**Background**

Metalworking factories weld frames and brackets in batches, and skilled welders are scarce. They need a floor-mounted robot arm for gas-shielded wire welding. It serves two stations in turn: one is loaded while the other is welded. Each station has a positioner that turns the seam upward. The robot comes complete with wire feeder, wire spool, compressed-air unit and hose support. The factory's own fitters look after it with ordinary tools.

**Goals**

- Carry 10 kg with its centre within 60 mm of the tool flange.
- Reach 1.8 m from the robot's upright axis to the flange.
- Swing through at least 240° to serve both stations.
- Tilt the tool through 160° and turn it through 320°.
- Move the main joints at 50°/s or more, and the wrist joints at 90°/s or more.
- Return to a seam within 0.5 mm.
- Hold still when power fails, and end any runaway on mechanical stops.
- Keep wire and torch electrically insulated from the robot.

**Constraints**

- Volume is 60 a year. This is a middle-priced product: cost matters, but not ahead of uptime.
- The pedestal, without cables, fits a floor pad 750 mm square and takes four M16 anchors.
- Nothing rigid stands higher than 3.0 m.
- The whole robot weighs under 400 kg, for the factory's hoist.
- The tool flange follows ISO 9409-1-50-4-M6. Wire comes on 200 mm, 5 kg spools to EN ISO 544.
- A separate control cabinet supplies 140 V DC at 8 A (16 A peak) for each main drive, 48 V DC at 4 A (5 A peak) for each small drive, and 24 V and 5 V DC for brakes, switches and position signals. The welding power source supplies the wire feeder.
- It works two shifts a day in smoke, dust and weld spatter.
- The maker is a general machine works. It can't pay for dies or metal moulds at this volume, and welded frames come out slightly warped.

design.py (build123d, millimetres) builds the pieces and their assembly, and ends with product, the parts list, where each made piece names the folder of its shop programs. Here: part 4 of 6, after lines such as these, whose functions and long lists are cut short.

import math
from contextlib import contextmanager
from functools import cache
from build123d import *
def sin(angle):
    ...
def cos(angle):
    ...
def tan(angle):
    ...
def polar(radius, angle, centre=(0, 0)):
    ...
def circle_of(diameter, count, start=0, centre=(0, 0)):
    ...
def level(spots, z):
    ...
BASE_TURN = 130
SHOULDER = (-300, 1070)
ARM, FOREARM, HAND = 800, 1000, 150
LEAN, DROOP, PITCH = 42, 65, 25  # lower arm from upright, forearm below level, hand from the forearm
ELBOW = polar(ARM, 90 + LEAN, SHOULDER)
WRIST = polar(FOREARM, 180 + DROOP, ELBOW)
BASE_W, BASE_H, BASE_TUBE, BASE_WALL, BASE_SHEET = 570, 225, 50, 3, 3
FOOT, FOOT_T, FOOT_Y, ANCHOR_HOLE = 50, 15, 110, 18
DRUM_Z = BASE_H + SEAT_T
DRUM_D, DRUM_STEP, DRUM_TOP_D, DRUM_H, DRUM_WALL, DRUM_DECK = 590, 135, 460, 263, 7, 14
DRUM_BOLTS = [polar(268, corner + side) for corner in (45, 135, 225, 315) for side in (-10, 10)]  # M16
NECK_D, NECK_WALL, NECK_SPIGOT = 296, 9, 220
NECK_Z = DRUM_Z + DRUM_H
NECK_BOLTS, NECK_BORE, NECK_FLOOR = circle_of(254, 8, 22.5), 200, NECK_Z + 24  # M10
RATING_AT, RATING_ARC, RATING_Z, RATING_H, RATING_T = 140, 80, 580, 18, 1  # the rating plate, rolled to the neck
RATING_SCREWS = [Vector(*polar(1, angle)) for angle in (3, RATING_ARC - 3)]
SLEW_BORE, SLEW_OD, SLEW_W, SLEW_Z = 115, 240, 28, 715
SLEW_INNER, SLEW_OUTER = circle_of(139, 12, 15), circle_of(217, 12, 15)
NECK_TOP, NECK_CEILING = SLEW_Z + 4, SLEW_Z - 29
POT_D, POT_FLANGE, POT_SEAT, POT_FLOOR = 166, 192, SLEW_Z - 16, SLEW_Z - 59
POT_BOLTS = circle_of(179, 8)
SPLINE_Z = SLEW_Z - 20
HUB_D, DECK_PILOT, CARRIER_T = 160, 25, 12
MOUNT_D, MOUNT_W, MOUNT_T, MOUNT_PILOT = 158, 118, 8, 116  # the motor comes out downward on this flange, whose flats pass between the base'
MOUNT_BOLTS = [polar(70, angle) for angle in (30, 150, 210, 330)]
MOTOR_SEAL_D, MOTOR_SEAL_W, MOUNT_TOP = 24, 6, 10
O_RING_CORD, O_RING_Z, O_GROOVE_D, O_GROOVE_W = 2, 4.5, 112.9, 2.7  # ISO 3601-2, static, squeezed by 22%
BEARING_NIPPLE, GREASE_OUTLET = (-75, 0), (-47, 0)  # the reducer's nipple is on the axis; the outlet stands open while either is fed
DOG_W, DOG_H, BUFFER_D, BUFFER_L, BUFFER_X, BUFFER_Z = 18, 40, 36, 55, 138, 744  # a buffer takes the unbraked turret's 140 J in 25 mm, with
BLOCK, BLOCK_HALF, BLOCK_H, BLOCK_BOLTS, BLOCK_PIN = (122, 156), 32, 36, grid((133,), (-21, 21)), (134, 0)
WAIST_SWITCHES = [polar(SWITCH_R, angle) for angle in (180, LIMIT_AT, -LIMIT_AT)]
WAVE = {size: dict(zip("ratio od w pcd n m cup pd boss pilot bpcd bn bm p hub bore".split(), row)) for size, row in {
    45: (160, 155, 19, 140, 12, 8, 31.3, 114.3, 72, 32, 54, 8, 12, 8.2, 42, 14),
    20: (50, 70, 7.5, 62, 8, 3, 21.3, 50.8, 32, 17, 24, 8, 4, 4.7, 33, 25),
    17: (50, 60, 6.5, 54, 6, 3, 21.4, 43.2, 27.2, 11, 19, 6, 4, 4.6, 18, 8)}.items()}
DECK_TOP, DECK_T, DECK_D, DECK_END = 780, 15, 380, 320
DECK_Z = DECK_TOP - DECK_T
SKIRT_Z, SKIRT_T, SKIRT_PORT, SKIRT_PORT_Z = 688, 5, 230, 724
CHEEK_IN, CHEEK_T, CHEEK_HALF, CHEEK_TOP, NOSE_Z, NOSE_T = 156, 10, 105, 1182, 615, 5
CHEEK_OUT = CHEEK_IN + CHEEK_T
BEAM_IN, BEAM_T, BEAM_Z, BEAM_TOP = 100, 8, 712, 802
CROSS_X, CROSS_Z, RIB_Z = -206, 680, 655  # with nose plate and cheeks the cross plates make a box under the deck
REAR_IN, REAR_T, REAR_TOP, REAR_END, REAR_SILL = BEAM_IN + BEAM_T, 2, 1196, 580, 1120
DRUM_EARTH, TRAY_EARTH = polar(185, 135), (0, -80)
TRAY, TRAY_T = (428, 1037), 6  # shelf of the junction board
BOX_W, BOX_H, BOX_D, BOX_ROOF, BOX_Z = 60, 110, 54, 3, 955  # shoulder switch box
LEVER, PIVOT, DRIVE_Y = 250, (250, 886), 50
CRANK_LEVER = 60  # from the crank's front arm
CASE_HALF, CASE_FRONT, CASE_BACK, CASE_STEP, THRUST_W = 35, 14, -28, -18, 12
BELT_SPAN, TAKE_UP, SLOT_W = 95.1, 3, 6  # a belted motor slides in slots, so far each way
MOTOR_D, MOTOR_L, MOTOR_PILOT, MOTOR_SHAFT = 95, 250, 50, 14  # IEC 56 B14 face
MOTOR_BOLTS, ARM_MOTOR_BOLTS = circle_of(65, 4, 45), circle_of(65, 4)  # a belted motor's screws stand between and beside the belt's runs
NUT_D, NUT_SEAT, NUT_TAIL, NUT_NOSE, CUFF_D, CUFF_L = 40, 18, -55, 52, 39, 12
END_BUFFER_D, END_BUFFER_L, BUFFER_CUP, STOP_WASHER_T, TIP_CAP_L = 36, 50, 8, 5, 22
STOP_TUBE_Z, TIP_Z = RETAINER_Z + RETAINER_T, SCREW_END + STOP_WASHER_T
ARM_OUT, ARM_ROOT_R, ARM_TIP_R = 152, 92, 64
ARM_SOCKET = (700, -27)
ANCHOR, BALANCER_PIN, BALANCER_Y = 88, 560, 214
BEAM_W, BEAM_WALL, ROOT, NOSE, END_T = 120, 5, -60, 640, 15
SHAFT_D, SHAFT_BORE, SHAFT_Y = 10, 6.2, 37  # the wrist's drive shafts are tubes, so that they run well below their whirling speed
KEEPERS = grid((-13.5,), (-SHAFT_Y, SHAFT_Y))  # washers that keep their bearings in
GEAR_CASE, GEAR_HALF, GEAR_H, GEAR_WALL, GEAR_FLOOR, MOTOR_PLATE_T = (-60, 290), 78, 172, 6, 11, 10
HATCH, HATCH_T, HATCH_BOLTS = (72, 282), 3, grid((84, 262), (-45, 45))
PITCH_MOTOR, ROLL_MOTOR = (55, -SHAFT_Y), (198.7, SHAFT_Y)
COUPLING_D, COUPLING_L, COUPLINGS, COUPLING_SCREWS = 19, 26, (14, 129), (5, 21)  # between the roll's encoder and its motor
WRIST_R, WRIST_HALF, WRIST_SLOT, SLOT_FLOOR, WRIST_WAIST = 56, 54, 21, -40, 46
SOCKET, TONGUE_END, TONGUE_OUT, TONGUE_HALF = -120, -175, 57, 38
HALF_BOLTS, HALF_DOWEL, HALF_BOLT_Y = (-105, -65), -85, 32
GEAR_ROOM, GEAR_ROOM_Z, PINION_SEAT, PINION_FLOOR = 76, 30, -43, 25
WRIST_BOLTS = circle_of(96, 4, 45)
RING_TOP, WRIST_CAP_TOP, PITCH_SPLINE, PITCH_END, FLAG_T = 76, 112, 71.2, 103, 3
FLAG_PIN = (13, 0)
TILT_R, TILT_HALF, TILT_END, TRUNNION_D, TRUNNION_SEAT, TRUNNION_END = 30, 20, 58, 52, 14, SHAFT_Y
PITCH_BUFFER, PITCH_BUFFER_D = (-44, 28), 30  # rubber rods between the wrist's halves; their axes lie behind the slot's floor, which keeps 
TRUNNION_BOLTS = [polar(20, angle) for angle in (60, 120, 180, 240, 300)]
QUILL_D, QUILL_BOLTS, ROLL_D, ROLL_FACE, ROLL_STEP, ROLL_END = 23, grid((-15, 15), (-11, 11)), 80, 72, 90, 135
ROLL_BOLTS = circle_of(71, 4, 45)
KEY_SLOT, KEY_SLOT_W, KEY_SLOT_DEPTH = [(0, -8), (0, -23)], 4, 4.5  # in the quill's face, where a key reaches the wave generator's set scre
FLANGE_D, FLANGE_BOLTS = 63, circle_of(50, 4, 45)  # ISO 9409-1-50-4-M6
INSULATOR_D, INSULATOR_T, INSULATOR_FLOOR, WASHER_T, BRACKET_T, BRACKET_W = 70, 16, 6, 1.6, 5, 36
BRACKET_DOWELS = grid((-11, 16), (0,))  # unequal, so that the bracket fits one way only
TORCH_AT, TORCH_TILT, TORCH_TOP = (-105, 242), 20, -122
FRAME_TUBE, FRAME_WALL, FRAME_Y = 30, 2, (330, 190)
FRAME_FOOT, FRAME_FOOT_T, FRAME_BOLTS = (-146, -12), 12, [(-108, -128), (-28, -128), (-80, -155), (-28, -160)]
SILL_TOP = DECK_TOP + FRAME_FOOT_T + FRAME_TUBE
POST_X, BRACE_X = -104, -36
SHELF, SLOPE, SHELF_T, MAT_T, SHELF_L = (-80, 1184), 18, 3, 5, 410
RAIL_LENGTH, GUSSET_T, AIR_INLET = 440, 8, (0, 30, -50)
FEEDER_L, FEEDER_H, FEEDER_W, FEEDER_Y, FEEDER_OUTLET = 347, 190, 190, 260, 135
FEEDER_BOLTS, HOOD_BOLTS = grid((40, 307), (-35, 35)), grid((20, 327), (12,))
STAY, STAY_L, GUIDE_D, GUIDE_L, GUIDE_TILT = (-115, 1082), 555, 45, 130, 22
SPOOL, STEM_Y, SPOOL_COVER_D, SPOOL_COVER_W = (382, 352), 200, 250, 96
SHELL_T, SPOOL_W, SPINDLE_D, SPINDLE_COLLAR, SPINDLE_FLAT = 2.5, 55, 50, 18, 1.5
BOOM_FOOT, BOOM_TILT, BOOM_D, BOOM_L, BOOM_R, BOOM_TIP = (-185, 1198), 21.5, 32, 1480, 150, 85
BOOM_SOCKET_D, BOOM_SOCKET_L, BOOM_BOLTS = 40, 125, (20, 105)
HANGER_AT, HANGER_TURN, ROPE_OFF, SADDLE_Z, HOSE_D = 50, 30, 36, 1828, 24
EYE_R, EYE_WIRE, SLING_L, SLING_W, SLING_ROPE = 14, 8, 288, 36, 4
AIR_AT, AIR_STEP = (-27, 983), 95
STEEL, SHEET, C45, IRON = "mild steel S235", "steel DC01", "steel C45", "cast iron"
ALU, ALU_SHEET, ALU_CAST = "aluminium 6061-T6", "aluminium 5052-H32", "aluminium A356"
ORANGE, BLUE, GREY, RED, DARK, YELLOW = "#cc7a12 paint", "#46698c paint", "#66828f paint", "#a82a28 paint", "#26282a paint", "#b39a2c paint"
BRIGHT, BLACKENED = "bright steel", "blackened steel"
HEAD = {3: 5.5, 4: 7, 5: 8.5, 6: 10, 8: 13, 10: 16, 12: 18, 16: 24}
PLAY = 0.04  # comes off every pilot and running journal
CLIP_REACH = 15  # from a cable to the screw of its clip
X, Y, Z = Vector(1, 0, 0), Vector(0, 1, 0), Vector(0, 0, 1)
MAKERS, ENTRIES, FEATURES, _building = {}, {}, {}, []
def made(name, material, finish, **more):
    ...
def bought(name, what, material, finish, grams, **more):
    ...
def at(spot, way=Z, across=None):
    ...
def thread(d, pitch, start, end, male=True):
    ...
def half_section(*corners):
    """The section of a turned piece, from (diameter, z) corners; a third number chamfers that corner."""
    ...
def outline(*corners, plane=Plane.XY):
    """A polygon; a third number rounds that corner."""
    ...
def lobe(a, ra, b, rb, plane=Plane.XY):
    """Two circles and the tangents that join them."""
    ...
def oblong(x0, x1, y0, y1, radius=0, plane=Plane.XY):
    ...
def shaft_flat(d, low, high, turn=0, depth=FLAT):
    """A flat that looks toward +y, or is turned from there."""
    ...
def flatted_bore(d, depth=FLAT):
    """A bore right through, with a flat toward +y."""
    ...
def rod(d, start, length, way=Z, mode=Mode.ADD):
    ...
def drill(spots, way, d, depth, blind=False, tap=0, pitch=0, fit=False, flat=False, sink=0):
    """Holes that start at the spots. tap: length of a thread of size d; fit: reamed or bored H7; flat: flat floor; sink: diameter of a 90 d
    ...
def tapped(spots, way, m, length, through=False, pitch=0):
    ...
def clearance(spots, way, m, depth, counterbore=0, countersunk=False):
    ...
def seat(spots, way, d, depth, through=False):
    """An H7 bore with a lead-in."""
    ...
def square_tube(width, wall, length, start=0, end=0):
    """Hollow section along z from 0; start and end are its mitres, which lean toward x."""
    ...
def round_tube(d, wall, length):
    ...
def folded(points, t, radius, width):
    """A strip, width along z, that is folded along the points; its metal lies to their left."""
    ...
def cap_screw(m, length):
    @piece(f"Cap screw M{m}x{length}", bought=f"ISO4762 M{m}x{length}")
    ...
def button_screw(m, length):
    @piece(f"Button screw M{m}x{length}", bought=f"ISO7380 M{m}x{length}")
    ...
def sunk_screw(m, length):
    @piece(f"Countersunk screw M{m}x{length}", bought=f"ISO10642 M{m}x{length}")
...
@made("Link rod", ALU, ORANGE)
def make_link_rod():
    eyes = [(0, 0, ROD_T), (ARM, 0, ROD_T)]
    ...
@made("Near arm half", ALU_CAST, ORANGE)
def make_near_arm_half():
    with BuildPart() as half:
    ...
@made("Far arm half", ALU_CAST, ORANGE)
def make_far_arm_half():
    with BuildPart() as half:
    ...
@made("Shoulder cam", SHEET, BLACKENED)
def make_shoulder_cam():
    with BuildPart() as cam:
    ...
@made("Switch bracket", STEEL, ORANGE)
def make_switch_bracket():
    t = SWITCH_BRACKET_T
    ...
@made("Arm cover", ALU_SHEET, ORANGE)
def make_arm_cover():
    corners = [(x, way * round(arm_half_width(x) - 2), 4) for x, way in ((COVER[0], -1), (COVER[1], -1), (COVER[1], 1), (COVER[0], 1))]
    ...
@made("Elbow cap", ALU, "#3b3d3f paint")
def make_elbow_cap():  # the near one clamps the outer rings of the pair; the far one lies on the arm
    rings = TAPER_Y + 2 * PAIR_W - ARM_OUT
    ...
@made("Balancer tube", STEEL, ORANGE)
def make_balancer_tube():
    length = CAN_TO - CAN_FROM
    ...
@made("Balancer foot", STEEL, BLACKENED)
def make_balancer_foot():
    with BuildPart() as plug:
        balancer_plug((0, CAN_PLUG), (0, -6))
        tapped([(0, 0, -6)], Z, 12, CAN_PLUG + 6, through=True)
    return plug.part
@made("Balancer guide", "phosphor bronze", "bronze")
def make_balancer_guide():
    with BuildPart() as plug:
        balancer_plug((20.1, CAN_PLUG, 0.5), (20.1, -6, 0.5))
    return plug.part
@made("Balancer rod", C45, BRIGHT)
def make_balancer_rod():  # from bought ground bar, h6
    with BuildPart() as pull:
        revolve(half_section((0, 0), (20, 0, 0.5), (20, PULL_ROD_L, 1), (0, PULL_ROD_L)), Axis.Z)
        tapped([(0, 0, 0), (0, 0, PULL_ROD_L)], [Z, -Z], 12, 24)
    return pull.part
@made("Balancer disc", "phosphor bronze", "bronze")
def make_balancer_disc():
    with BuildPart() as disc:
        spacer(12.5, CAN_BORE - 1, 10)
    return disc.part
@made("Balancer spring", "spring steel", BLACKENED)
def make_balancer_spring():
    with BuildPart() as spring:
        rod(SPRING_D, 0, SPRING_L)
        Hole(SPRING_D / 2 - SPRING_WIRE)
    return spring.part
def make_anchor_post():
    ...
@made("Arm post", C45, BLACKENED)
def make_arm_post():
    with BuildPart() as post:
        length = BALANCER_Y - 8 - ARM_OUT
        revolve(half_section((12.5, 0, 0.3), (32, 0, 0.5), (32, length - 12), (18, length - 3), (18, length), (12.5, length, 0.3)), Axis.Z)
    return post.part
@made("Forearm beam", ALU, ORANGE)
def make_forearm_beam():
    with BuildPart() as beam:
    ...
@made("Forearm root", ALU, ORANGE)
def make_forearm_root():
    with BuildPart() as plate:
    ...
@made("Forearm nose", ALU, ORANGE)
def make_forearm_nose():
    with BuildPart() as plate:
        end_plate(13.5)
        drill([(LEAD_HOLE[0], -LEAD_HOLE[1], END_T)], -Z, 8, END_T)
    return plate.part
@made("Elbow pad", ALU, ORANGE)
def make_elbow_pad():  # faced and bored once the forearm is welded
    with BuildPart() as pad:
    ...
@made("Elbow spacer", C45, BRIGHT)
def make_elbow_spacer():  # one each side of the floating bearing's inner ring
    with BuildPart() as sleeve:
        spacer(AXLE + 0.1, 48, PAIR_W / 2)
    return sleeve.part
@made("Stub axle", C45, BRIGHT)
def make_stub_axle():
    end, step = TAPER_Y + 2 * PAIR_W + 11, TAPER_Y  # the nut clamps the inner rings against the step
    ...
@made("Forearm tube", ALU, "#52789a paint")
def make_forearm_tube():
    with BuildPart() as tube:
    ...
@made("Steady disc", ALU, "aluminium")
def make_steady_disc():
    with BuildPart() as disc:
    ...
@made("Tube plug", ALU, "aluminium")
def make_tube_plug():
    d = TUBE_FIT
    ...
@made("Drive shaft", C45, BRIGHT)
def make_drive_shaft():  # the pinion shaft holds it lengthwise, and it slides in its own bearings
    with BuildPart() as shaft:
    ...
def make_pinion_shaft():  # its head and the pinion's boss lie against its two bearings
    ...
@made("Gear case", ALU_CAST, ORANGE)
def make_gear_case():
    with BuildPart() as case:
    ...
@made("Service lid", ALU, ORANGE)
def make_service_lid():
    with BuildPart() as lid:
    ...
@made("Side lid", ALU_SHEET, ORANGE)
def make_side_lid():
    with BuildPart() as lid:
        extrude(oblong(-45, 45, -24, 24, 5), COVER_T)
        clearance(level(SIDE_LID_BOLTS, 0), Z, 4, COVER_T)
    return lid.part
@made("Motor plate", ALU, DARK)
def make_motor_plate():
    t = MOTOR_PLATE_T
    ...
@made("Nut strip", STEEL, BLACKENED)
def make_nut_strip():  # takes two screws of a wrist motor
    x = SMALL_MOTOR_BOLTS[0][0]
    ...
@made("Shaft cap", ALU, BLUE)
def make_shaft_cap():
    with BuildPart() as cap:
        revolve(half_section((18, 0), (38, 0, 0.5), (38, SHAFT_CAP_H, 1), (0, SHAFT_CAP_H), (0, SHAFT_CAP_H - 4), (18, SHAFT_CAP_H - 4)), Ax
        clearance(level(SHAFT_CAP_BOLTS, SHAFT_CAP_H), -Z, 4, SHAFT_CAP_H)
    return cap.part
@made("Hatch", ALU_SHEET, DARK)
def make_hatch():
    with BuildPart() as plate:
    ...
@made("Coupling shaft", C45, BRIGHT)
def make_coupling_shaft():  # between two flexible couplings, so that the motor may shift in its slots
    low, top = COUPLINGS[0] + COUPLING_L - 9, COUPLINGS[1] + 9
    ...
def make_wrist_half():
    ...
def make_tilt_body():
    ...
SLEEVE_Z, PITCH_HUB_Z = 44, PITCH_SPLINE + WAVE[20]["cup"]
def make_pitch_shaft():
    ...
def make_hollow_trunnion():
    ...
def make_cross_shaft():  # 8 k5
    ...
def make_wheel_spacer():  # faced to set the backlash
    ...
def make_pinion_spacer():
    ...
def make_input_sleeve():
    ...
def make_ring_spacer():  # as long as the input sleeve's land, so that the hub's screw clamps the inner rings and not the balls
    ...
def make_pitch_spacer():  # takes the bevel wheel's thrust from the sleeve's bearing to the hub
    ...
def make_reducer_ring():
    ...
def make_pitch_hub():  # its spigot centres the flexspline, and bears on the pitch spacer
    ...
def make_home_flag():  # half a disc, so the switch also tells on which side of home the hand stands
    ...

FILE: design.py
@made("Wrist cap", ALU, DARK)
def make_wrist_cap():
    way = Vector(*polar(1, 90 + PITCH))
    with BuildPart() as cap:
        revolve(half_section((64, RING_TOP - 1.5), (WAVE[20]["od"] - 0.1, RING_TOP - 1.5, 0.4), (WAVE[20]["od"] - 0.1, RING_TOP), (2 * WRIST_R + 4, RING_TOP, 0.5), (2 * WRIST_R + 4, WRIST_CAP_TOP, 3), (0, WRIST_CAP_TOP),
                             (0, WRIST_CAP_TOP - 3), (64, WRIST_CAP_TOP - 3)), Axis.Z)
        clearance(level(WRIST_BOLTS, WRIST_CAP_TOP), -Z, 5, WRIST_CAP_TOP - RING_TOP, counterbore=18)
        tapped([way * (WRIST_R + 2) + Z * (PITCH_END + FLAG_T / 2)], -way, 8, WRIST_R - 30, through=True, pitch=1)  # home switch
    return cap.part


@made("Wrist lid", ALU, DARK)
def make_wrist_lid():
    with BuildPart() as lid:
        revolve(half_section((66, -2), (GEAR_ROOM - 0.1, -2, 0.4), (GEAR_ROOM - 0.1, 0), (2 * WRIST_R, 0, 0.5), (2 * WRIST_R, 11, 2), (0, 11), (0, 7), (66, 7)), Axis.Z)
        clearance(level(WRIST_BOLTS, 11), -Z, 5, 11, counterbore=5)
    return lid.part


ROLL_SPLINE = ROLL_FACE + WAVE[17]["w"]
ROLL_BEARINGS = (107.5, 122)  # back to back, and preloaded by the lock nut

@made("Roll quill", ALU, DARK)
def make_roll_quill():
    s = WAVE[17]
    with BuildPart() as quill:
        revolve(half_section((16, 20, 0.3), (QUILL_D - PLAY, 20, 0.6), (QUILL_D - PLAY, TILT_END), (ROLL_D, TILT_END, 1), (ROLL_D, ROLL_FACE + 3, 0.3), (s["od"], ROLL_FACE + 3, 0.3), (s["od"], ROLL_FACE),
                             (48, ROLL_FACE), (48, ROLL_FACE - 1), (22, ROLL_FACE - 1), (22, ROLL_FACE - s["p"] - 0.4), (16, ROLL_FACE - s["p"] - 0.4, 0.3), (16, ROLL_FACE - s["p"] - 5.4), (13.5, ROLL_FACE - s["p"] - 5.4),
                             (13.5, 25), (16, 25)), Axis.Z)
        clearance(level(QUILL_BOLTS, ROLL_FACE - 1), -Z, 5, ROLL_FACE - 1 - TILT_END, counterbore=7)
        tapped(level(circle_of(s["pcd"], s["n"]), ROLL_FACE), -Z, 3, 8)
        tapped(level(ROLL_BOLTS, ROLL_FACE + 3), -Z, 4, 11.5)
        extrude(lobe(KEY_SLOT[0], KEY_SLOT_W / 2, KEY_SLOT[1], KEY_SLOT_W / 2, Plane.XY.offset(ROLL_FACE - KEY_SLOT_DEPTH)), KEY_SLOT_DEPTH, mode=Mode.SUBTRACT)
        drill([(0, -ROLL_D / 2, ROLL_SPLINE - wave_screw(17)[1][2])], Y, 3, ROLL_D / 2 + KEY_SLOT[1][1], blind=True, tap=6)  # key way to the wave generator's set screw, plugged
    return quill.part


@made("Roll input shaft", C45, BRIGHT)
def make_roll_input_shaft():  # 8 k5
    with BuildPart() as shaft:
        revolve(half_section((0, 8), (8, 8, 0.5), (8, ROLL_SPLINE, 0.5), (0, ROLL_SPLINE)), Axis.Z)
        shaft_flat(8, 8, 20.5, 180)
        shaft_flat(8, ROLL_FACE - 5, ROLL_SPLINE, 180)
    return shaft.part


@made("Roll housing", ALU, DARK)
def make_roll_housing():
    od, (rear, front) = WAVE[17]["od"], ROLL_BEARINGS
    with BuildPart() as housing:
        revolve(half_section((od, ROLL_FACE + 3, 0.3), (ROLL_D, ROLL_FACE + 3, 0.3), (ROLL_D, ROLL_STEP, 0.3), (58, ROLL_STEP), (58, ROLL_END, 2), (42, ROLL_END, 0.5), (42, front), (38.5, front), (38.5, rear + 7),
                             (42, rear + 7), (42, rear, 0.5), (47, rear), (47, ROLL_SPLINE + 4.5), (od, ROLL_SPLINE + 4.5)), Axis.Z)
        clearance(level(ROLL_BOLTS, ROLL_FACE + 3), Z, 4, ROLL_STEP - ROLL_FACE - 3)
    return housing.part


@made("Tool flange", C45, BLACKENED)
def make_tool_flange():  # ISO 9409-1-50-4-M6
    s, (rear, front) = WAVE[17], ROLL_BEARINGS
    low = ROLL_SPLINE + s["cup"]
    with BuildPart() as flange:
        revolve(half_section((0, low - 3), (s["pilot"] - PLAY, low - 3, 0.4), (s["pilot"] - PLAY, low), (30, low, 1), (30, front + 7), (33, front + 7, 0.5),
                             (33, HAND - 12), (FLANGE_D, HAND - 12, 0.5), (FLANGE_D, HAND, 0.5), (31.5, HAND, 0.5), (31.5, HAND - 6), (0, HAND - 6)), Axis.Z)
        tapped(level(circle_of(s["bpcd"], s["bn"]), low), Z, 4, 8)
        tapped(level(FLANGE_BOLTS, HAND), -Z, 6, 12, through=True)
        seat([(25, 0, HAND)], -Z, 6, 12, through=True)
    thread(30, 1.5, low, rear + 1.5)
    return flange.part


@made("Torch insulator", "phenolic laminate", "#2e2620 plastic")
def make_torch_insulator():
    with BuildPart() as disc:
        revolve(half_section((0, -4), (31.5 - PLAY, -4, 0.5), (31.5 - PLAY, 0), (INSULATOR_D, 0, 0.5), (INSULATOR_D, INSULATOR_T, 0.5), (0, INSULATOR_T)), Axis.Z)
        clearance(level(FLANGE_BOLTS, INSULATOR_T), -Z, 6, INSULATOR_T)
        drill(level(FLANGE_BOLTS, INSULATOR_T), -Z, 13, INSULATOR_T - INSULATOR_FLOOR, blind=True, flat=True)
        drill([(25, 0, 0)], Z, 6, 9, blind=True, fit=True)
        drill(level(BRACKET_DOWELS, INSULATOR_T), -Z, 5, 8, blind=True, fit=True)
        tapped([(0, y, INSULATOR_T) for y in (-9, 9)], -Z, 6, INSULATOR_T + 4, through=True)
    return disc.part


def bracket_line():
    """Across and along the roll axis: the face that lies on the insulator and carries the torch."""
    top = HAND + INSULATOR_T
    return [polar(-22, -TORCH_TILT, TORCH_AT), polar(36, -TORCH_TILT, TORCH_AT), (-22, top), (26, top)]


@made("Torch bracket", STEEL, DARK)
def make_torch_bracket():
    with BuildPart() as bracket:
        folded(bracket_line(), BRACKET_T, BRACKET_T, BRACKET_W)
        clearance([(0, HAND + INSULATOR_T, z) for z in (-9, 9)], Y, 6, BRACKET_T)
        drill([(x, HAND + INSULATOR_T, z) for x, z in BRACKET_DOWELS], Y, 5, BRACKET_T, fit=True)
        drill([(*TORCH_AT, 0)], Vector(*polar(1, 90 - TORCH_TILT)), 20.5, BRACKET_T)
    return bracket.part


# ================================================================ feeder frame and boom
def under_shelf(x, drop):
    """Height at x of the line that lies drop under the feeder's floor."""
    return SHELF[1] - (x - SHELF[0]) * tan(SLOPE) - drop / cos(SLOPE)


RAIL_DROP = MAT_T + SHELF_T + FRAME_TUBE / 2
FRAME_FRONT = POST_X - FRAME_TUBE / 2
BOOM_KNEE = polar(BOOM_L, 90 + BOOM_TILT, BOOM_FOOT)
BOOM_CROWN = (BOOM_KNEE[0] - BOOM_R * cos(BOOM_TILT), BOOM_KNEE[1] + BOOM_R * (1 - sin(BOOM_TILT)))
FOOT_CLIP = (-60, -135)


@made("Frame foot", STEEL, GREY)
def make_frame_foot():
    with BuildPart() as plate:
        extrude(oblong(*FRAME_FOOT, -FRAME_Y[0] - FRAME_TUBE / 2, -REAR_IN - 6, 3), FRAME_FOOT_T)
        extrude(oblong(FRAME_FOOT[0] + 35, FRAME_FOOT[1] - 35, 25 - FRAME_Y[0], -25 - FRAME_Y[1], 12), FRAME_FOOT_T, mode=Mode.SUBTRACT)
        clearance(level(FRAME_BOLTS, FRAME_FOOT_T), -Z, 10, FRAME_FOOT_T, countersunk=True)
        tapped([(FOOT_CLIP[0], FOOT_CLIP[1] + CLIP_REACH, FRAME_FOOT_T)], -Z, 4, FRAME_FOOT_T, through=True)
    return plate.part


@made("Frame sill", STEEL, GREY)
def make_frame_sill():
    with BuildPart() as sill:
        square_tube(FRAME_TUBE, FRAME_WALL, FRAME_FOOT[1] - FRAME_FOOT[0])
    return sill.part


@made("Frame post", STEEL, GREY)
def make_frame_post():
    with BuildPart() as post:
        square_tube(FRAME_TUBE, FRAME_WALL, under_shelf(POST_X, RAIL_DROP + FRAME_TUBE / 2) - SILL_TOP, end=-SLOPE)
        drill([(0, FRAME_TUBE / 2, 30)], -Y, 4, FRAME_WALL)  # vent
    return post.part


@made("Frame brace", STEEL, GREY)
def make_frame_brace():
    rise = under_shelf(BRACE_X, RAIL_DROP + FRAME_TUBE / 2) - SILL_TOP
    with BuildPart() as brace:
        square_tube(FRAME_TUBE, FRAME_WALL, rise * cos(SLOPE) / sin(45 + SLOPE), start=45, end=45 - SLOPE)
        drill([(0, FRAME_TUBE / 2, 50)], -Y, 4, FRAME_WALL)  # vent
    return brace.part


@made("Frame rail", STEEL, GREY)
def make_frame_rail():
    with BuildPart() as rail:
        square_tube(FRAME_TUBE, FRAME_WALL, RAIL_LENGTH, start=-SLOPE)
    return rail.part


@made("Frame stay", STEEL, GREY)
def make_frame_stay():
    with BuildPart() as stay:
        square_tube(FRAME_TUBE, FRAME_WALL, STAY_L, end=-SLOPE - GUIDE_TILT)
    return stay.part


@made("Hose guide", STEEL, GREY)
def make_hose_guide():
    with BuildPart() as sleeve:
        round_tube(GUIDE_D, 2, GUIDE_L)
    return sleeve.part


@made("Feeder shelf", STEEL, GREY)
def make_feeder_shelf():
    with BuildPart() as shelf:
        extrude(oblong(-30, SHELF_L, -FEEDER_W / 2, FEEDER_W / 2, 5), SHELF_T)
        extrude(oblong(70, 277, -45, 45, 15), SHELF_T, mode=Mode.SUBTRACT)
        drill(level(FEEDER_BOLTS, 0), Z, 9, SHELF_T)
    return shelf.part


@made("Feeder mat", "acetal (POM)", "black plastic")
def make_feeder_mat():  # insulates the feeder from the robot
    with BuildPart() as mat:
        extrude(oblong(0, FEEDER_L, -FEEDER_W / 2, FEEDER_W / 2, 5), MAT_T)
        clearance(level(FEEDER_BOLTS, 0), Z, 6, MAT_T)
    return mat.part


@bought("Insulating bush", "nylon shoulder washer M6, collar 8.8 x 2.5", "PA6", "white plastic", 1)
def make_insulating_bush():
    with BuildPart() as bush:
        revolve(half_section((6.2, -2.5), (8.8, -2.5), (8.8, 0), (16, 0), (16, 2), (6.2, 2)), Axis.Z)
    return bush.part


@made("Air unit strap", STEEL, GREY)
def make_air_unit_strap():
    with BuildPart() as strap:
        extrude(oblong(FRAME_FRONT - AIR_AT[0], 165, -16, 16, 3), NOSE_T)
        clearance([(0, 0, 0), (AIR_STEP - 18, 0, 0)], Z, 6, NOSE_T)
    return strap.part


@made("Spool stem", STEEL, DARK)
def make_spool_stem():
    with BuildPart() as stem:
        square_tube(FRAME_TUBE, 3, SPOOL[1] + MAT_T + 30)
        clearance([(0, -FRAME_TUBE / 2, SPOOL[1] + MAT_T)], Y, 12, 3)
        drill([(0, FRAME_TUBE / 2, SPOOL[1] + MAT_T)], -Y, HEAD[12] + 0.5, 3)  # the screw's head passes this wall
    return stem.part


SPINDLE_L, SPOOL_FACE = SPOOL_COVER_W - 2 * SHELL_T, SPINDLE_COLLAR + SPOOL_W


@made("Spool spindle", "acetal (POM)", "black plastic")
def make_spool_spindle():  # EN ISO 544 hub of 50; it insulates the wire from the frame
    with BuildPart() as spindle:
        revolve(half_section((0, 0), (64, 0, 0.5), (64, SPINDLE_COLLAR, 0.5), (SPINDLE_D, SPINDLE_COLLAR), (SPINDLE_D, SPINDLE_L, 1), (0, SPINDLE_L)), Axis.Z)
        shaft_flat(SPINDLE_D, SPOOL_FACE - 3, SPINDLE_L, depth=SPINDLE_FLAT)
        tapped([(0, 0, 0), (0, 0, SPINDLE_L)], [Z, -Z], 12, 26)
    thread(SPINDLE_D, 1.5, SPINDLE_L, SPOOL_FACE + 4)
    return spindle.part


@made("Drag washer", STEEL, BLACKENED)
def make_drag_washer():  # its flat keeps the spool from turning the adjusting nut
    with BuildPart() as disc:
        rod(90, 0, 2)
        flatted_bore(SPINDLE_D + 0.5, SPINDLE_FLAT)
    return disc.part


@made("Boom socket", STEEL, GREY)
def make_boom_socket():
    with BuildPart() as tube:
        round_tube(BOOM_SOCKET_D, 3.6, BOOM_SOCKET_L)
        clearance([(0, BOOM_SOCKET_D / 2, z) for z in BOOM_BOLTS], -Y, 8, BOOM_SOCKET_D)
    return tube.part


@made("Boom gusset", STEEL, GREY)
def make_boom_gusset():
    heel = polar(BOOM_SOCKET_D / 2, BOOM_TILT, BOOM_FOOT)
    with BuildPart() as gusset:
        extrude(outline(heel, (FRAME_FRONT - 12, 1125), (FRAME_FRONT, 1115), (FRAME_FRONT, 1215), polar(BOOM_SOCKET_L - 5, 90 + BOOM_TILT, (heel[0] + 10, heel[1] + 4)), polar(BOOM_SOCKET_L - 5, 90 + BOOM_TILT, heel)), GUSSET_T)
    return gusset.part


@made("Boom", STEEL, GREY)
def make_boom():
    turn = 90 - BOOM_TILT
    crown = (BOOM_R * (cos(turn) - 1), BOOM_L + BOOM_R * sin(turn))
    with BuildPart() as boom:
        with BuildLine(Plane.XZ) as path:
            Line((0, 0), (0, BOOM_L))
            RadiusArc((0, BOOM_L), crown, -BOOM_R)
            Line(crown, polar(BOOM_TIP, 90 + turn, crown))
        with BuildSketch():
            Circle(BOOM_D / 2)
            Circle(BOOM_D / 2 - 2, mode=Mode.SUBTRACT)
        sweep(path=path.wire())
        clearance([(0, BOOM_D / 2, z) for z in BOOM_BOLTS], -Y, 8, BOOM_D)
        x, z = polar(BOOM_D / 2, turn, polar(HANGER_AT, 90 + turn, crown))
        clearance([(x, 0, z)], Vector(-cos(turn), 0, -sin(turn)), 8, BOOM_D)
    return boom.part


# ================================================================ putting it together
PLACES, BODIES, JOINS, ORDER = {}, {"base": []}, [], [[]]
NEAR_WAY, FAR_WAY, FLIP = -Y, Y, Rot(180, 0, 0)
SLIPPED_ON = {"in_place": "wound"}  # an endless belt is slipped over the pulley that has no flanges, and the motor is then drawn back in its slots
# Every screw, stud and pin thread gets locking compound, and the lids of the greased gears get liquid gasket; neither is drawn
# Dowels (m6), bushes (r7), lip seals and rubber bushes bring their own oversize, and are drawn at their nominal size


def side(spot=(0, 0), angle=0, out=0):
    """A frame in the arm's plane: x turned by angle, z toward the feeder's side."""
    return Pos(spot[0], -out, spot[1]) * Rot(90, 0, 0) * Rot(0, 0, angle)


def up(z):
    return Pos(0, 0, z)


def point(frame, *spot):
    return [round(v, 4) for v in (frame * Pos(*(spot or (0, 0, 0)))).position]


def heading(frame, way=Z):
    return (frame * Pos(way)).position - frame.position


def listed(vector):
    return [round(v, 7) for v in vector]


def copy_of(make, body, place):
    PLACES.setdefault(make.name, []).append(place)
    name = f"{make.name}-{len(PLACES[make.name])}"
    BODIES.setdefault(body, []).append(name)
    return name


def step(names, way, travel, **how):
    ORDER[-1].append({"put": names, **(how or ({"from": listed(way), "travel": travel} if any("put" in s for s in ORDER[-1]) else {}))})


def put(make, body, place, way=None, travel=60, how=None, **joins):
    """One copy, which comes from way (its own +z if left out); joins: kind = the copies that it is joined to."""
    name = copy_of(make, body, place)
    step([name], heading(place) if way is None else way, travel, **(how or {}))
    JOINS.extend([name, other, kind] for kind, others in joins.items() for other in ([others] if isinstance(others, str) else others))
    return name


def unit(makes, bodies, place, way=None, travel=60, seats=()):
    """The parts of a bought unit, each in its seat if it has one."""
    # Pressed bearing rings are drawn at their nominal size; their seats are M7 and k5
    names = [copy_of(make, body, place) for make, body in zip(makes, bodies)]
    step(names, heading(place) if way is None else way, travel)
    JOINS.extend([name, other, "press"] for name, other in zip(names, seats) if other)
    return names


def screws(make, body, frame, spots, way=Z, travel=0, then=None):
    """then: a second move, by which they get clear of what stands over them."""
    ways = way if isinstance(way, list) else [way] * len(spots)
    for this in dict.fromkeys(tuple(w) for w in ways):
        names = [copy_of(make, body, frame * at(spot, w)) for spot, w in zip(spots, ways) if tuple(w) == this]
        out, far = heading(frame, Vector(this)), travel or int(make.name.rpartition("x")[2]) + 25
        step(names, out, far, **({"path": [listed(out * far), listed(then)]} if then else {}))


def gear_screw(make, body, place, then=None):
    length, spot = make.grub
    screws(set_screw(4, length), body, place, [spot], Y, 16 if then else 0, then)


def generator_screw(size, length, body, place, travel=20):
    m, (_, _, z) = wave_screw(size)
    screws(set_screw(m, length), body, place, [(0, screw_seat(WAVE[size]["bore"]) + length, z)], Y, travel)


def bearing_keepers(frame, travel):
    for spot in KEEPERS:
        put(plain_ring("Keeper washer", "large washer ISO 7093, 4.3 x 12 x 1", "zinc steel", "zinc steel", 0.8, 4.3, 12, 1), "forearm", frame * Pos(*spot, 0), travel=travel)
    screws(button_screw(4, 10), "forearm", frame, level(KEEPERS, 1), travel=travel)


def pulley_screw(belt_width, bore, body, place):
    screws(set_screw(4, 5), body, place, [(0, screw_seat(bore) + 5, belt_width / 2 + 5)], Y, 12)


@contextmanager
def group(name, way, travel):
    ORDER.append([])
    yield
    steps = ORDER.pop()
    ORDER[-1].append({"group": name, "steps": steps})
    step(["@" + name], way, travel)

def copies(name):
    return [place * MAKERS[name]() for place in PLACES[name]]


STAND, BASE, TURRET = Rot(0, 0, BASE_TURN - 90), Rot(0, 0, BASE_TURN), side()
DRUM = BASE * up(DRUM_Z)
PANEL = DRUM * panel_seat()
TERMINALS = Pos(TRAY[0], 0, TRAY[1] + TRAY_T)
EARTH_STUDS = DRUM * Pos(*DRUM_EARTH, DRUM_H - DRUM_DECK + 3) * FLIP, TERMINALS * Pos(*TRAY_EARTH, 0)
WAIST_MOTOR = BASE * up(POT_FLOOR) * Rot(0, 0, 180)
LOWER, CRANK, FORE = side(SHOULDER, 90 + LEAN), side(SHOULDER, 180 + DROOP), side(ELBOW, 180 + DROOP)
HALVES = {1: LOWER * up(ARM_OUT) * FLIP, -1: LOWER * up(-ARM_OUT)}
GEARS = FORE * at((ROOT, 0, 0), -X, Y)
WRIST_MOTORS = {axis: GEARS * Pos(*spot, GEAR_H + MOTOR_PLATE_T) for axis, spot in (("pitch", PITCH_MOTOR), ("roll", ROLL_MOTOR))}
ROLL_ENCODER = GEARS * Pos(*ROLL_MOTOR, -HATCH_T)
FORK, TILT = side(WRIST, 180 + DROOP), side(WRIST, 180 + DROOP + PITCH)
ROLL = TILT * at((0, 0, 0), X, Y)
BRACKET = ROLL * at((0, 0, 0), -Y, X)
TORCH = BRACKET * at((*TORCH_AT, 0), Vector(*polar(1, 90 - TORCH_TILT)), Vector(*polar(1, -TORCH_TILT)))
PITCH_SWITCH = FORK * at((*polar(30, 90 + PITCH), PITCH_END + FLAG_T / 2), -Vector(*polar(1, 90 + PITCH)))
NUT_PINS = {"shoulder": polar(LEVER, 270 + LEAN, SHOULDER), "elbow": polar(LEVER, 180 + DROOP + CRANK_LEVER, SHOULDER)}
DRIVE_SIDE, SCREW_NUMBER = {"shoulder": DRIVE_Y, "elbow": -DRIVE_Y}, {"shoulder": 2, "elbow": 1}
BALANCER_ENDS = (SHOULDER[0], SHOULDER[1] + ANCHOR), polar(BALANCER_PIN, 90 + LEAN, SHOULDER)
FEED = side(SHELF, -SLOPE, FEEDER_Y)
AIR = side(AIR_AT, 0, FRAME_Y[0] + FRAME_TUBE / 2 + NOSE_T)
GUIDE = side(polar(GUIDE_D / 2, GUIDE_TILT, polar(STAY_L, -SLOPE, STAY)), GUIDE_TILT, FRAME_Y[0] - FRAME_TUBE) * at((0, 0, 0), Y, X)
HANGER = Pos(BOOM_CROWN[0] - HANGER_AT, -FRAME_Y[0], BOOM_CROWN[1] + BOOM_D / 2)
EYE_BOLT = HANGER * up(-BOOM_D) * Rot(0, 0, HANGER_TURN)
LINKED = EYE_R - (EYE_WIRE + SLING_ROPE) / 2 - PLAY  # from an eye's centre to the rope that lies in it
LOOP_TOP = EYE_BOLT * up(-EYE_R - 5 - LINKED)
REEL = LOOP_TOP * up(-SLING_L - LINKED)
SADDLE = Pos(HANGER.position.X - ROPE_OFF, -FRAME_Y[0], SADDLE_Z)
SHAFT_LINES = {axis: frame * at((0, 0, SHAFT_Y), -X, -Y) for axis, frame in (("pitch", FORK), ("roll", FORK * FLIP))}  # from the pitch axis to the motors
SWITCH_BOX = side((SHOULDER[0], BOX_Z), 0, CHEEK_OUT)
BOX_GLAND = SWITCH_BOX * at((0, -BOX_H / 2, 30), -Y)
SKIRT_GLAND = at((*polar(DECK_D / 2, SKIRT_PORT), SKIRT_PORT_Z), Vector(*polar(1, SKIRT_PORT)))
ARM_PLUGS = {back: HALVES[back] * at((*ARM_SOCKET, 0), -Z, Vector(*polar(1, back * 90))) for back in (1, -1)}
BUNDLE = {1: 14, -1: 13}  # power and signal cables to the forearm


def bearing_to(a, b):
    return math.degrees(math.atan2(b[1] - a[1], b[0] - a[0]))


def drive_frame(axis):
    """At a screw drive's pivot: z toward its nut, x toward its motor."""
    return side(PIVOT, bearing_to(PIVOT, NUT_PINS[axis]), DRIVE_SIDE[axis]) * at((0, 0, 0), X, -Y)


def drive_motor(axis):
    return drive_frame(axis) * at((BELT_SPAN, 0, CASE_STEP), -Z, X)


def bellows_spans(axis):
    """Name, and the body of each cuff and where along the screw it begins."""
    reach = math.dist(PIVOT, NUT_PINS[axis])
    return [(f"{axis.capitalize()} bellows", (axis + " case", STOP_TUBE_Z), (axis + " nut", reach + NUT_TAIL)),
            (f"{axis.capitalize()} tip bellows", (axis + " nut", reach + NUT_NOSE - CUFF_L), (axis + " tip", TIP_Z + TIP_CAP_L - CUFF_L))]


def fit_bellows(axis, k, way, travel):
    """The clamps ride loose on the cuffs, and each is pinched once its cuff is on its seat."""
    (name, *ends), frame = bellows_spans(axis)[k], drive_frame(axis)
    seats = [f"Stop tube-{list(DRIVE_SIDE).index(axis) + 1}", f"Ball nut-{SCREW_NUMBER[axis]}", f"Tip cap-{SCREW_NUMBER[axis]}"][k:]
    with group(name.lower(), way, travel):
        cuffs = [copy_of(make, body, frame * up(z)) for make, (body, z) in zip(bellows(name, ends[1][1] - ends[0][1], k), ends)]
        step(cuffs, way, travel)
        for (body, z), cuff, under, outward in zip(ends, cuffs, seats, (-1, 1)):
            put(make_cuff_clamp, body, frame * up(z + CUFF_L / 2), heading(frame) * outward, 20, clamp=cuff)
            JOINS.append([cuff, under, "clamp"])


def weld_base():
    edge, inner = (BASE_W - BASE_TUBE) / 2, (RAIL_L - BASE_TUBE) / 2
    rails = []
    for z, xs in ((BASE_TUBE / 2, (-inner, 0, inner)), (BASE_H - BASE_TUBE / 2, (-inner, inner))):
        web = [put(make_base_web, "base", STAND * at((-NOSE_T / 2, 0, 0), X, Y), Z, weld=rails)] if rails else []
        rails.append(put(make_base_rail, "base", STAND * at((-RAIL_L / 2, -edge, z), X, -Y), Z, weld=web))
        ties = [put(make_base_tie, "base", STAND * at((x, -TIE_L / 2, z), Y, X if x <= 0 else -X), Z, weld=rails[-1]) for x in xs]
        rails.append(put(make_base_rail, "base", STAND * at((-RAIL_L / 2, edge, z), X, Y), Z, weld=web + ties))
        for k in () if web else (0, 1):
            put(make_base_strut, "base", STAND * at((xs[k] + BASE_TUBE / 2, 0, z), X, Y), Z, weld=ties[k:k + 2])
    for turn, behind in ((STAND, (3, 5)), (STAND * Rot(0, 0, 180), (1, 4))):
        plate = put(make_base_side, "base", turn * at((RAIL_L / 2, 0, 0), X, Y), weld=rails + [f"Base tie-{k}" for k in behind])
        for y in (-FOOT_Y, FOOT_Y):
            put(make_base_foot, "base", turn * Pos(BASE_W / 2, y, 0), heading(turn, X), weld=plate)
    put(make_seat_ring, "base", STAND * up(BASE_H), weld=rails[2:] + ties)


def build_pedestal():
    s, (spline, flexspline, generator) = WAVE[45], WAIST_WAVE
    with group("pedestal", Z, 100):
        put(make_drum, "base", DRUM)
        put(make_neck, "base", BASE)
        screws(cap_screw(10, 35), "base", BASE, level(NECK_BOLTS, NECK_Z - DRUM_DECK), -Z)
        put(make_earth_stud, "base", EARTH_STUDS[0])
        rating = BASE * up(RATING_Z) * Rot(0, 0, RATING_AT - RATING_ARC / 2)
        put(make_rating_plate, "base", rating * up(-RATING_H / 2), heading(BASE, Vector(*polar(1, RATING_AT))))
        screws(button_screw(4, 10), "base", rating, [way * (NECK_D / 2 + RATING_T) for way in RATING_SCREWS], RATING_SCREWS)
    screws(cap_screw(16, 35), "base", BASE, level(DRUM_BOLTS, BASE_H), -Z)
    for port in drum_ports():
        put(make_large_gland, "base", DRUM * port)
    with group("waist drive", Z, 340):
        put(make_reducer_pot, "base", BASE)
        with group("waist motor", -Z, 80):
            mount = put(make_motor_mount, "base", WAIST_MOTOR)
            put(lip_seal(MOTOR_SHAFT, MOTOR_SEAL_D, MOTOR_SEAL_W), "base", WAIST_MOTOR * up(MOUNT_TOP) * FLIP, Z, press=mount)
            put(make_o_ring, "base", WAIST_MOTOR * up(O_RING_Z))
            unit(WAIST_SERVO, ("base", "waist rotor"), WAIST_MOTOR, -Z)
            for spot in MOTOR_BOLTS:
                put(plain_ring("Sealing washer", "copper sealing ring DIN 7603 A 5 x 9 x 1", "copper", "copper", 0.4, 5.2, 9, 1), "base", WAIST_MOTOR * Pos(*spot, MOUNT_TOP))
            screws(cap_screw(5, 20), "base", WAIST_MOTOR, level(MOTOR_BOLTS, MOUNT_TOP + 1))
            put(make_key, "waist rotor", WAIST_MOTOR, heading(WAIST_MOTOR, X), 12)  # once the shaft has passed the seal
            plug = WAIST_MOTOR * up(SPLINE_Z - POT_FLOOR) * FLIP
            put(generator, "waist rotor", plug, Z)
            generator_screw(45, 12, "waist rotor", plug, 90)
        screws(cap_screw(6, 20), "base", WAIST_MOTOR, level(MOUNT_BOLTS, -MOUNT_T), -Z)
        put(spline, "base", BASE * up(SPLINE_Z) * Rot(0, 0, 15) * FLIP, Z)
        screws(cap_screw(8, 35), "base", BASE, level(circle_of(s["pcd"], s["n"], 15), SPLINE_Z))
    screws(cap_screw(6, 20), "base", BASE, level(POT_BOLTS, POT_SEAT + 8))
    unit((make_waist_outer_ring, make_waist_inner_ring), ("base", "turret"), BASE * up(SLEW_Z))
    PLACES["Waist bearing inner ring"] = [up(SLEW_Z)]
    with group("waist output", Z, 120):
        put(make_waist_hub, "turret", up(0))
        put(flexspline, "turret", up(SPLINE_Z) * FLIP)
        screws(cap_screw(s["bm"], 30), "turret", up(SPLINE_Z + s["cup"] - cup_boss(45)), level(circle_of(s["bpcd"], s["bn"]), 0), -Z)
    carrier = put(make_seal_carrier, "base", BASE * up(SLEW_Z + SLEW_W))
    screws(cap_screw(8, 55), "base", BASE, level(SLEW_OUTER, SLEW_Z + SLEW_W + CARRIER_T))
    put(lip_seal(HUB_D, 185, 10), "base", up(SLEW_Z + SLEW_W + 2), press=carrier)
    put(hard_dowel(12, 40), "base", BASE * Pos(*BLOCK_PIN, NECK_TOP - 21), press="Neck-1")
    put(make_stop_block, "base", BASE * up(NECK_TOP))
    screws(cap_screw(10, 40), "base", BASE, level(BLOCK_BOLTS, NECK_TOP + BLOCK_H - 13))
    for spot in WAIST_SWITCHES:
        put(make_waist_switch, "base", BASE * Pos(*spot, NECK_TOP + 4), travel=80)


def build_turret():
    with group("turret", Z, 200):
        deck = put(make_deck, "turret", up(DECK_Z))
        put(make_waist_pad, "turret", up(HUB_TOP), -Z, weld=deck)
        dog = Rot(0, 0, 180) * up(DECK_Z - DOG_H)
        put(make_stop_dog, "turret", dog, -Z, weld=deck)
        skirt = put(make_skirt, "turret", up(SKIRT_Z), -Z, weld=deck)
        sides = side(out=BEAM_IN), side(out=-REAR_IN)
        ribs = [put(make_nose_rib, "turret", place, -Z, 150, weld=[deck, skirt]) for place in sides]
        webs = [put(make, "turret", place, way, 120, weld=[deck, skirt]) for make, place, way in zip((make_near_beam_plate, make_far_beam_plate), sides, (NEAR_WAY, FAR_WAY))]
        put(make_switch_post, "turret", side(out=-REAR_IN - NOSE_T), FAR_WAY, weld=[deck, webs[1]])
        cross = put(make_cross_plate, "turret", at((CROSS_X, 0, 0), X, Y), -Z, 150, weld=[deck, *ribs])
        nose = put(make_nose_plate, "turret", at((NOSE_X + 6, 0, 0), X, Y), -X, weld=[deck, *ribs])
        put(make_near_cheek, "turret", side(out=CHEEK_IN), weld=[deck, nose, cross])
        far = put(make_far_cheek, "turret", side(out=-CHEEK_OUT), FAR_WAY, weld=[deck, nose, cross])
        put(make_anchor_post, "turret", side(BALANCER_ENDS[0], 0, -CHEEK_OUT) * FLIP, weld=far)
        for place, web in zip(sides, webs):
            put(make_window_liner, "turret", place, travel=30, glue=web)
        for place in dog_seats():
            put(stop_buffer("Waist buffer", "polyurethane stop buffer, 90 Shore A,", "TPU", "#b8902c plastic", 85, BUFFER_D, BUFFER_L, 8, 10), "turret", dog * place,
                how={"path": [listed(heading(dog * place) * 14), listed(Z * -100)]})
        for spot, angle in LEAD_CLIPS:
            fit_clip(LEAD_D, "turret", Pos(*spot, DECK_Z) * Rot(0, 0, angle) * FLIP)
    screws(cap_screw(8, 55), "turret", up(DECK_TOP), level(SLEW_INNER, 0))
    put(make_grease_nipple, "turret", up(HUB_SPIGOT))
    put(make_grease_nipple, "turret", Pos(*BEARING_NIPPLE, DECK_TOP))
    put(make_grease_plug, "turret", Pos(*GREASE_OUTLET, DECK_TOP))
    for x, y in DECK_CLIPS:
        fit_clip(BUNDLE[1 if y < 0 else -1], "turret", Pos(x, y, DECK_TOP))


def fit_clip(d, body, place):
    put(cable_clip(d), body, place)
    screws(button_screw(4, 10), body, place, [(0, -CLIP_REACH, 3)])


def build_hand():
    """The tilting body with both trunnions and the roll drive."""
    s, (spline, flexspline, generator), out = WAVE[17], ROLL_WAVE, heading(ROLL)
    wave = ROLL * up(ROLL_SPLINE) * FLIP
    put(make_tilt_body, "hand", TILT)
    with group("roll quill", out, 70):
        quill = put(make_roll_quill, "hand", ROLL)
        shaft = put(make_roll_input_shaft, "roll input", ROLL, travel=90)
        unit(BEARING_688, ("hand", "roll input"), ROLL * up(20), -out, seats=(quill, shaft))
        unit(BEARING_688, ("hand", "roll input"), ROLL * up(ROLL_FACE - s["p"] - 5.4), seats=(quill, shaft))
        put(make_mitre_gear, "roll input", ROLL * Rot(0, 0, 180), -out)
        gear_screw(make_mitre_gear, "roll input", ROLL * Rot(0, 0, 180))
    screws(cap_screw(5, 16), "hand", ROLL, level(QUILL_BOLTS, ROLL_FACE - 8))
    with group("roll generator", out, 60):  # its set screw is tightened through the quill
        put(generator, "roll input", wave)
        generator_screw(17, 5, "roll input", wave)
    put(set_screw(3, 4), "hand", wave * at((0, ROLL_D / 2, wave_screw(17)[1][2]), Y), travel=30, glue=quill)  # plugs the key way, with thread sealant
    put(spline, "hand", wave, out)
    screws(cap_screw(3, 12), "hand", ROLL, level(circle_of(s["pcd"], s["n"]), ROLL_SPLINE))
    with group("roll output", out, 60):
        housing = put(make_roll_housing, "hand", ROLL)
        front = unit(BEARING_71806, ("hand", "flange"), ROLL * up(ROLL_BEARINGS[1]), seats=(housing,))
        put(lip_seal(33, 42, 4), "hand", ROLL * up(ROLL_END - 4), press=housing)
        flange = put(make_tool_flange, "flange", ROLL, press=front[1])
        unit(BEARING_71806, ("hand", "flange"), ROLL * up(ROLL_BEARINGS[0]), -out, seats=(housing,))
        put(lock_nut("KM6", 30, 1.5, 45, 7, 43), "flange", ROLL * up(ROLL_BEARINGS[0]) * FLIP)
        put(flexspline, "flange", wave)
        screws(cap_screw(4, 10), "flange", wave, level(circle_of(s["bpcd"], s["bn"]), cup_boss(17) - s["cup"]))
    screws(cap_screw(4, 25), "hand", ROLL, level(ROLL_BOLTS, ROLL_STEP), travel=90)
    put(make_pitch_shaft, "hand", TILT)
    far = TILT * FLIP
    with group("hollow trunnion", FAR_WAY, 60):
        trunnion = put(make_hollow_trunnion, "hand", far)
        inner = unit(BEARING_688, ("hand", "cross shaft"), far * up(20), NEAR_WAY, seats=(trunnion,))
        with group("cross shaft", NEAR_WAY, 70):  # a tube through the trunnion's bore backs the inner ring
            shaft = put(make_cross_shaft, "cross shaft", far, press=inner[1])
            put(make_mitre_gear, "cross shaft", far, NEAR_WAY)
            gear_screw(make_mitre_gear, "cross shaft", far)
        unit(BEARING_688, ("hand", "cross shaft"), far * up(SHAFT_Y - 5), seats=(trunnion, shaft))
    for frame in (TILT, far):
        screws(sunk_screw(4, 14), "hand", frame, level(TRUNNION_BOLTS, TILT_HALF))


def build_wrist():
    s, (spline, flexspline, generator), back = WAVE[20], PITCH_WAVE, -heading(FORK, X)
    build_hand()
    halves = [put(make_wrist_half, "forearm", FORK, travel=130)]
    for y in (-HALF_BOLT_Y, HALF_BOLT_Y):
        put(dowel(6, 16), "forearm", FORK * Pos(HALF_DOWEL, y, -8), FAR_WAY, press=halves[0])
    for y in (PITCH_BUFFER[1], -PITCH_BUFFER[1]):
        put(plain_ring("Pitch buffer", "rubber round bar 30 x 40, 70 Shore A", "rubber", "black rubber", 34, 0, PITCH_BUFFER_D, 2 * TILT_HALF), "forearm",
            FORK * Pos(PITCH_BUFFER[0], y, -TILT_HALF), FAR_WAY, press=halves[0])
    halves.append(put(make_wrist_half, "forearm", FORK * FLIP, travel=80))
    for frame, half in zip((FORK, FORK * FLIP), halves):
        screws(cap_screw(6, 60), "forearm", frame, [(x, HALF_BOLT_Y, WRIST_HALF - 7) for x in HALF_BOLTS])
        unit(BEARING_6805, ("forearm", "hand"), frame * up(GEAR_ROOM_Z - 7), travel=100, seats=(half,))
    for frame in (TILT, TILT * FLIP):
        put(lock_nut("KM5", 25, 1.5, 38, 7, 25), "hand", frame * up(GEAR_ROOM_Z), travel=100)
    for half, (axis, line) in zip(halves, SHAFT_LINES.items()):
        body = axis + " shaft"
        put(make_bevel_pinion, body, line, how={"path": [listed(back * -2.6), listed(heading(line, Y) * 100)]})
        with group(axis + " pinion shaft", back, 170):  # the shaft stands on its head while its bearings are pressed on; a sleeve over the head then drives the outer rings home
            shaft = put(make_pinion_shaft, body, line)
            unit(BEARING_6800, ("forearm", body), line * up(-SOCKET - 5), -back, 120, seats=(half, shaft))
            put(make_pinion_spacer, "forearm", line * up(5 - PINION_SEAT), -back, 120)
            unit(BEARING_6800, ("forearm", body), line * up(-PINION_SEAT), -back, seats=(half, shaft))
        gear_screw(make_bevel_pinion, body, line)
    wheel = TILT * FLIP * up(SHAFT_Y)
    put(make_wheel_spacer, "cross shaft", wheel)
    put(make_roll_bevel_wheel, "cross shaft", wheel)
    gear_screw(make_roll_bevel_wheel, "cross shaft", wheel, FAR_WAY * 20)
    put(make_wrist_lid, "forearm", FORK * FLIP * up(WRIST_HALF))
    screws(cap_screw(5, 16), "forearm", FORK * FLIP, level(WRIST_BOLTS, WRIST_HALF + 6))
    wave = FORK * up(PITCH_SPLINE) * FLIP
    with group("pitch input", NEAR_WAY, 90):
        sleeve = put(make_input_sleeve, "pitch input", FORK)
        unit(BEARING_6702, ("pitch input", "hand"), FORK * up(SLEEVE_Z), FAR_WAY, seats=(sleeve,))  # the inner rings slide onto the shaft
        put(make_ring_spacer, "hand", TILT * up(SLEEVE_Z + 4))
        unit(BEARING_6702, ("pitch input", "hand"), FORK * up(PITCH_SPLINE - 4), seats=(sleeve,))
        put(make_pitch_bevel_wheel, "pitch input", FORK * up(SHAFT_Y))
        gear_screw(make_pitch_bevel_wheel, "pitch input", FORK * up(SHAFT_Y))
        put(generator, "pitch input", wave * Rot(0, 0, 180), NEAR_WAY)
        generator_screw(20, 4, "pitch input", wave * Rot(0, 0, 180))
    put(make_pitch_spacer, "hand", TILT * up(PITCH_SPLINE))
    put(make_reducer_ring, "forearm", FORK, travel=80)
    put(spline, "forearm", wave, NEAR_WAY)
    screws(cap_screw(3, 16), "forearm", FORK, level(circle_of(s["pcd"], s["n"]), PITCH_SPLINE))
    with group("pitch output", NEAR_WAY, 60):
        cup = TILT * up(PITCH_SPLINE) * Rot(0, 0, 22.5) * FLIP
        hub = put(make_pitch_hub, "hand", TILT, press="Pitch shaft-1")
        put(flexspline, "hand", cup)
        screws(cap_screw(4, 10), "hand", cup, level(circle_of(s["bpcd"], s["bn"]), cup_boss(20) - s["cup"]))
    put(dowel(3, 8), "hand", TILT * Pos(*FLAG_PIN, PITCH_END + FLAG_T - 8), press=hub)
    put(make_home_flag, "hand", TILT * up(PITCH_END))
    screws(sunk_screw(4, 10), "hand", TILT, [(0, 0, PITCH_END + FLAG_T)])
    put(make_wrist_cap, "forearm", FORK)
    screws(cap_screw(5, 50), "forearm", FORK, level(WRIST_BOLTS, WRIST_CAP_TOP - 18))
    put(make_pitch_switch, "forearm", PITCH_SWITCH, -heading(PITCH_SWITCH))


def coupling_screw(k, z, travel=0):
    screws(set_screw(4, 6), "roll rotor", coupling_frame(k), [(0, screw_seat(8) + 6, z)], Y, travel)


def coupling_frame(k):
    return GEARS * Pos(*ROLL_MOTOR, COUPLINGS[k]) * Rot(0, 0, 180 - 180 * k)
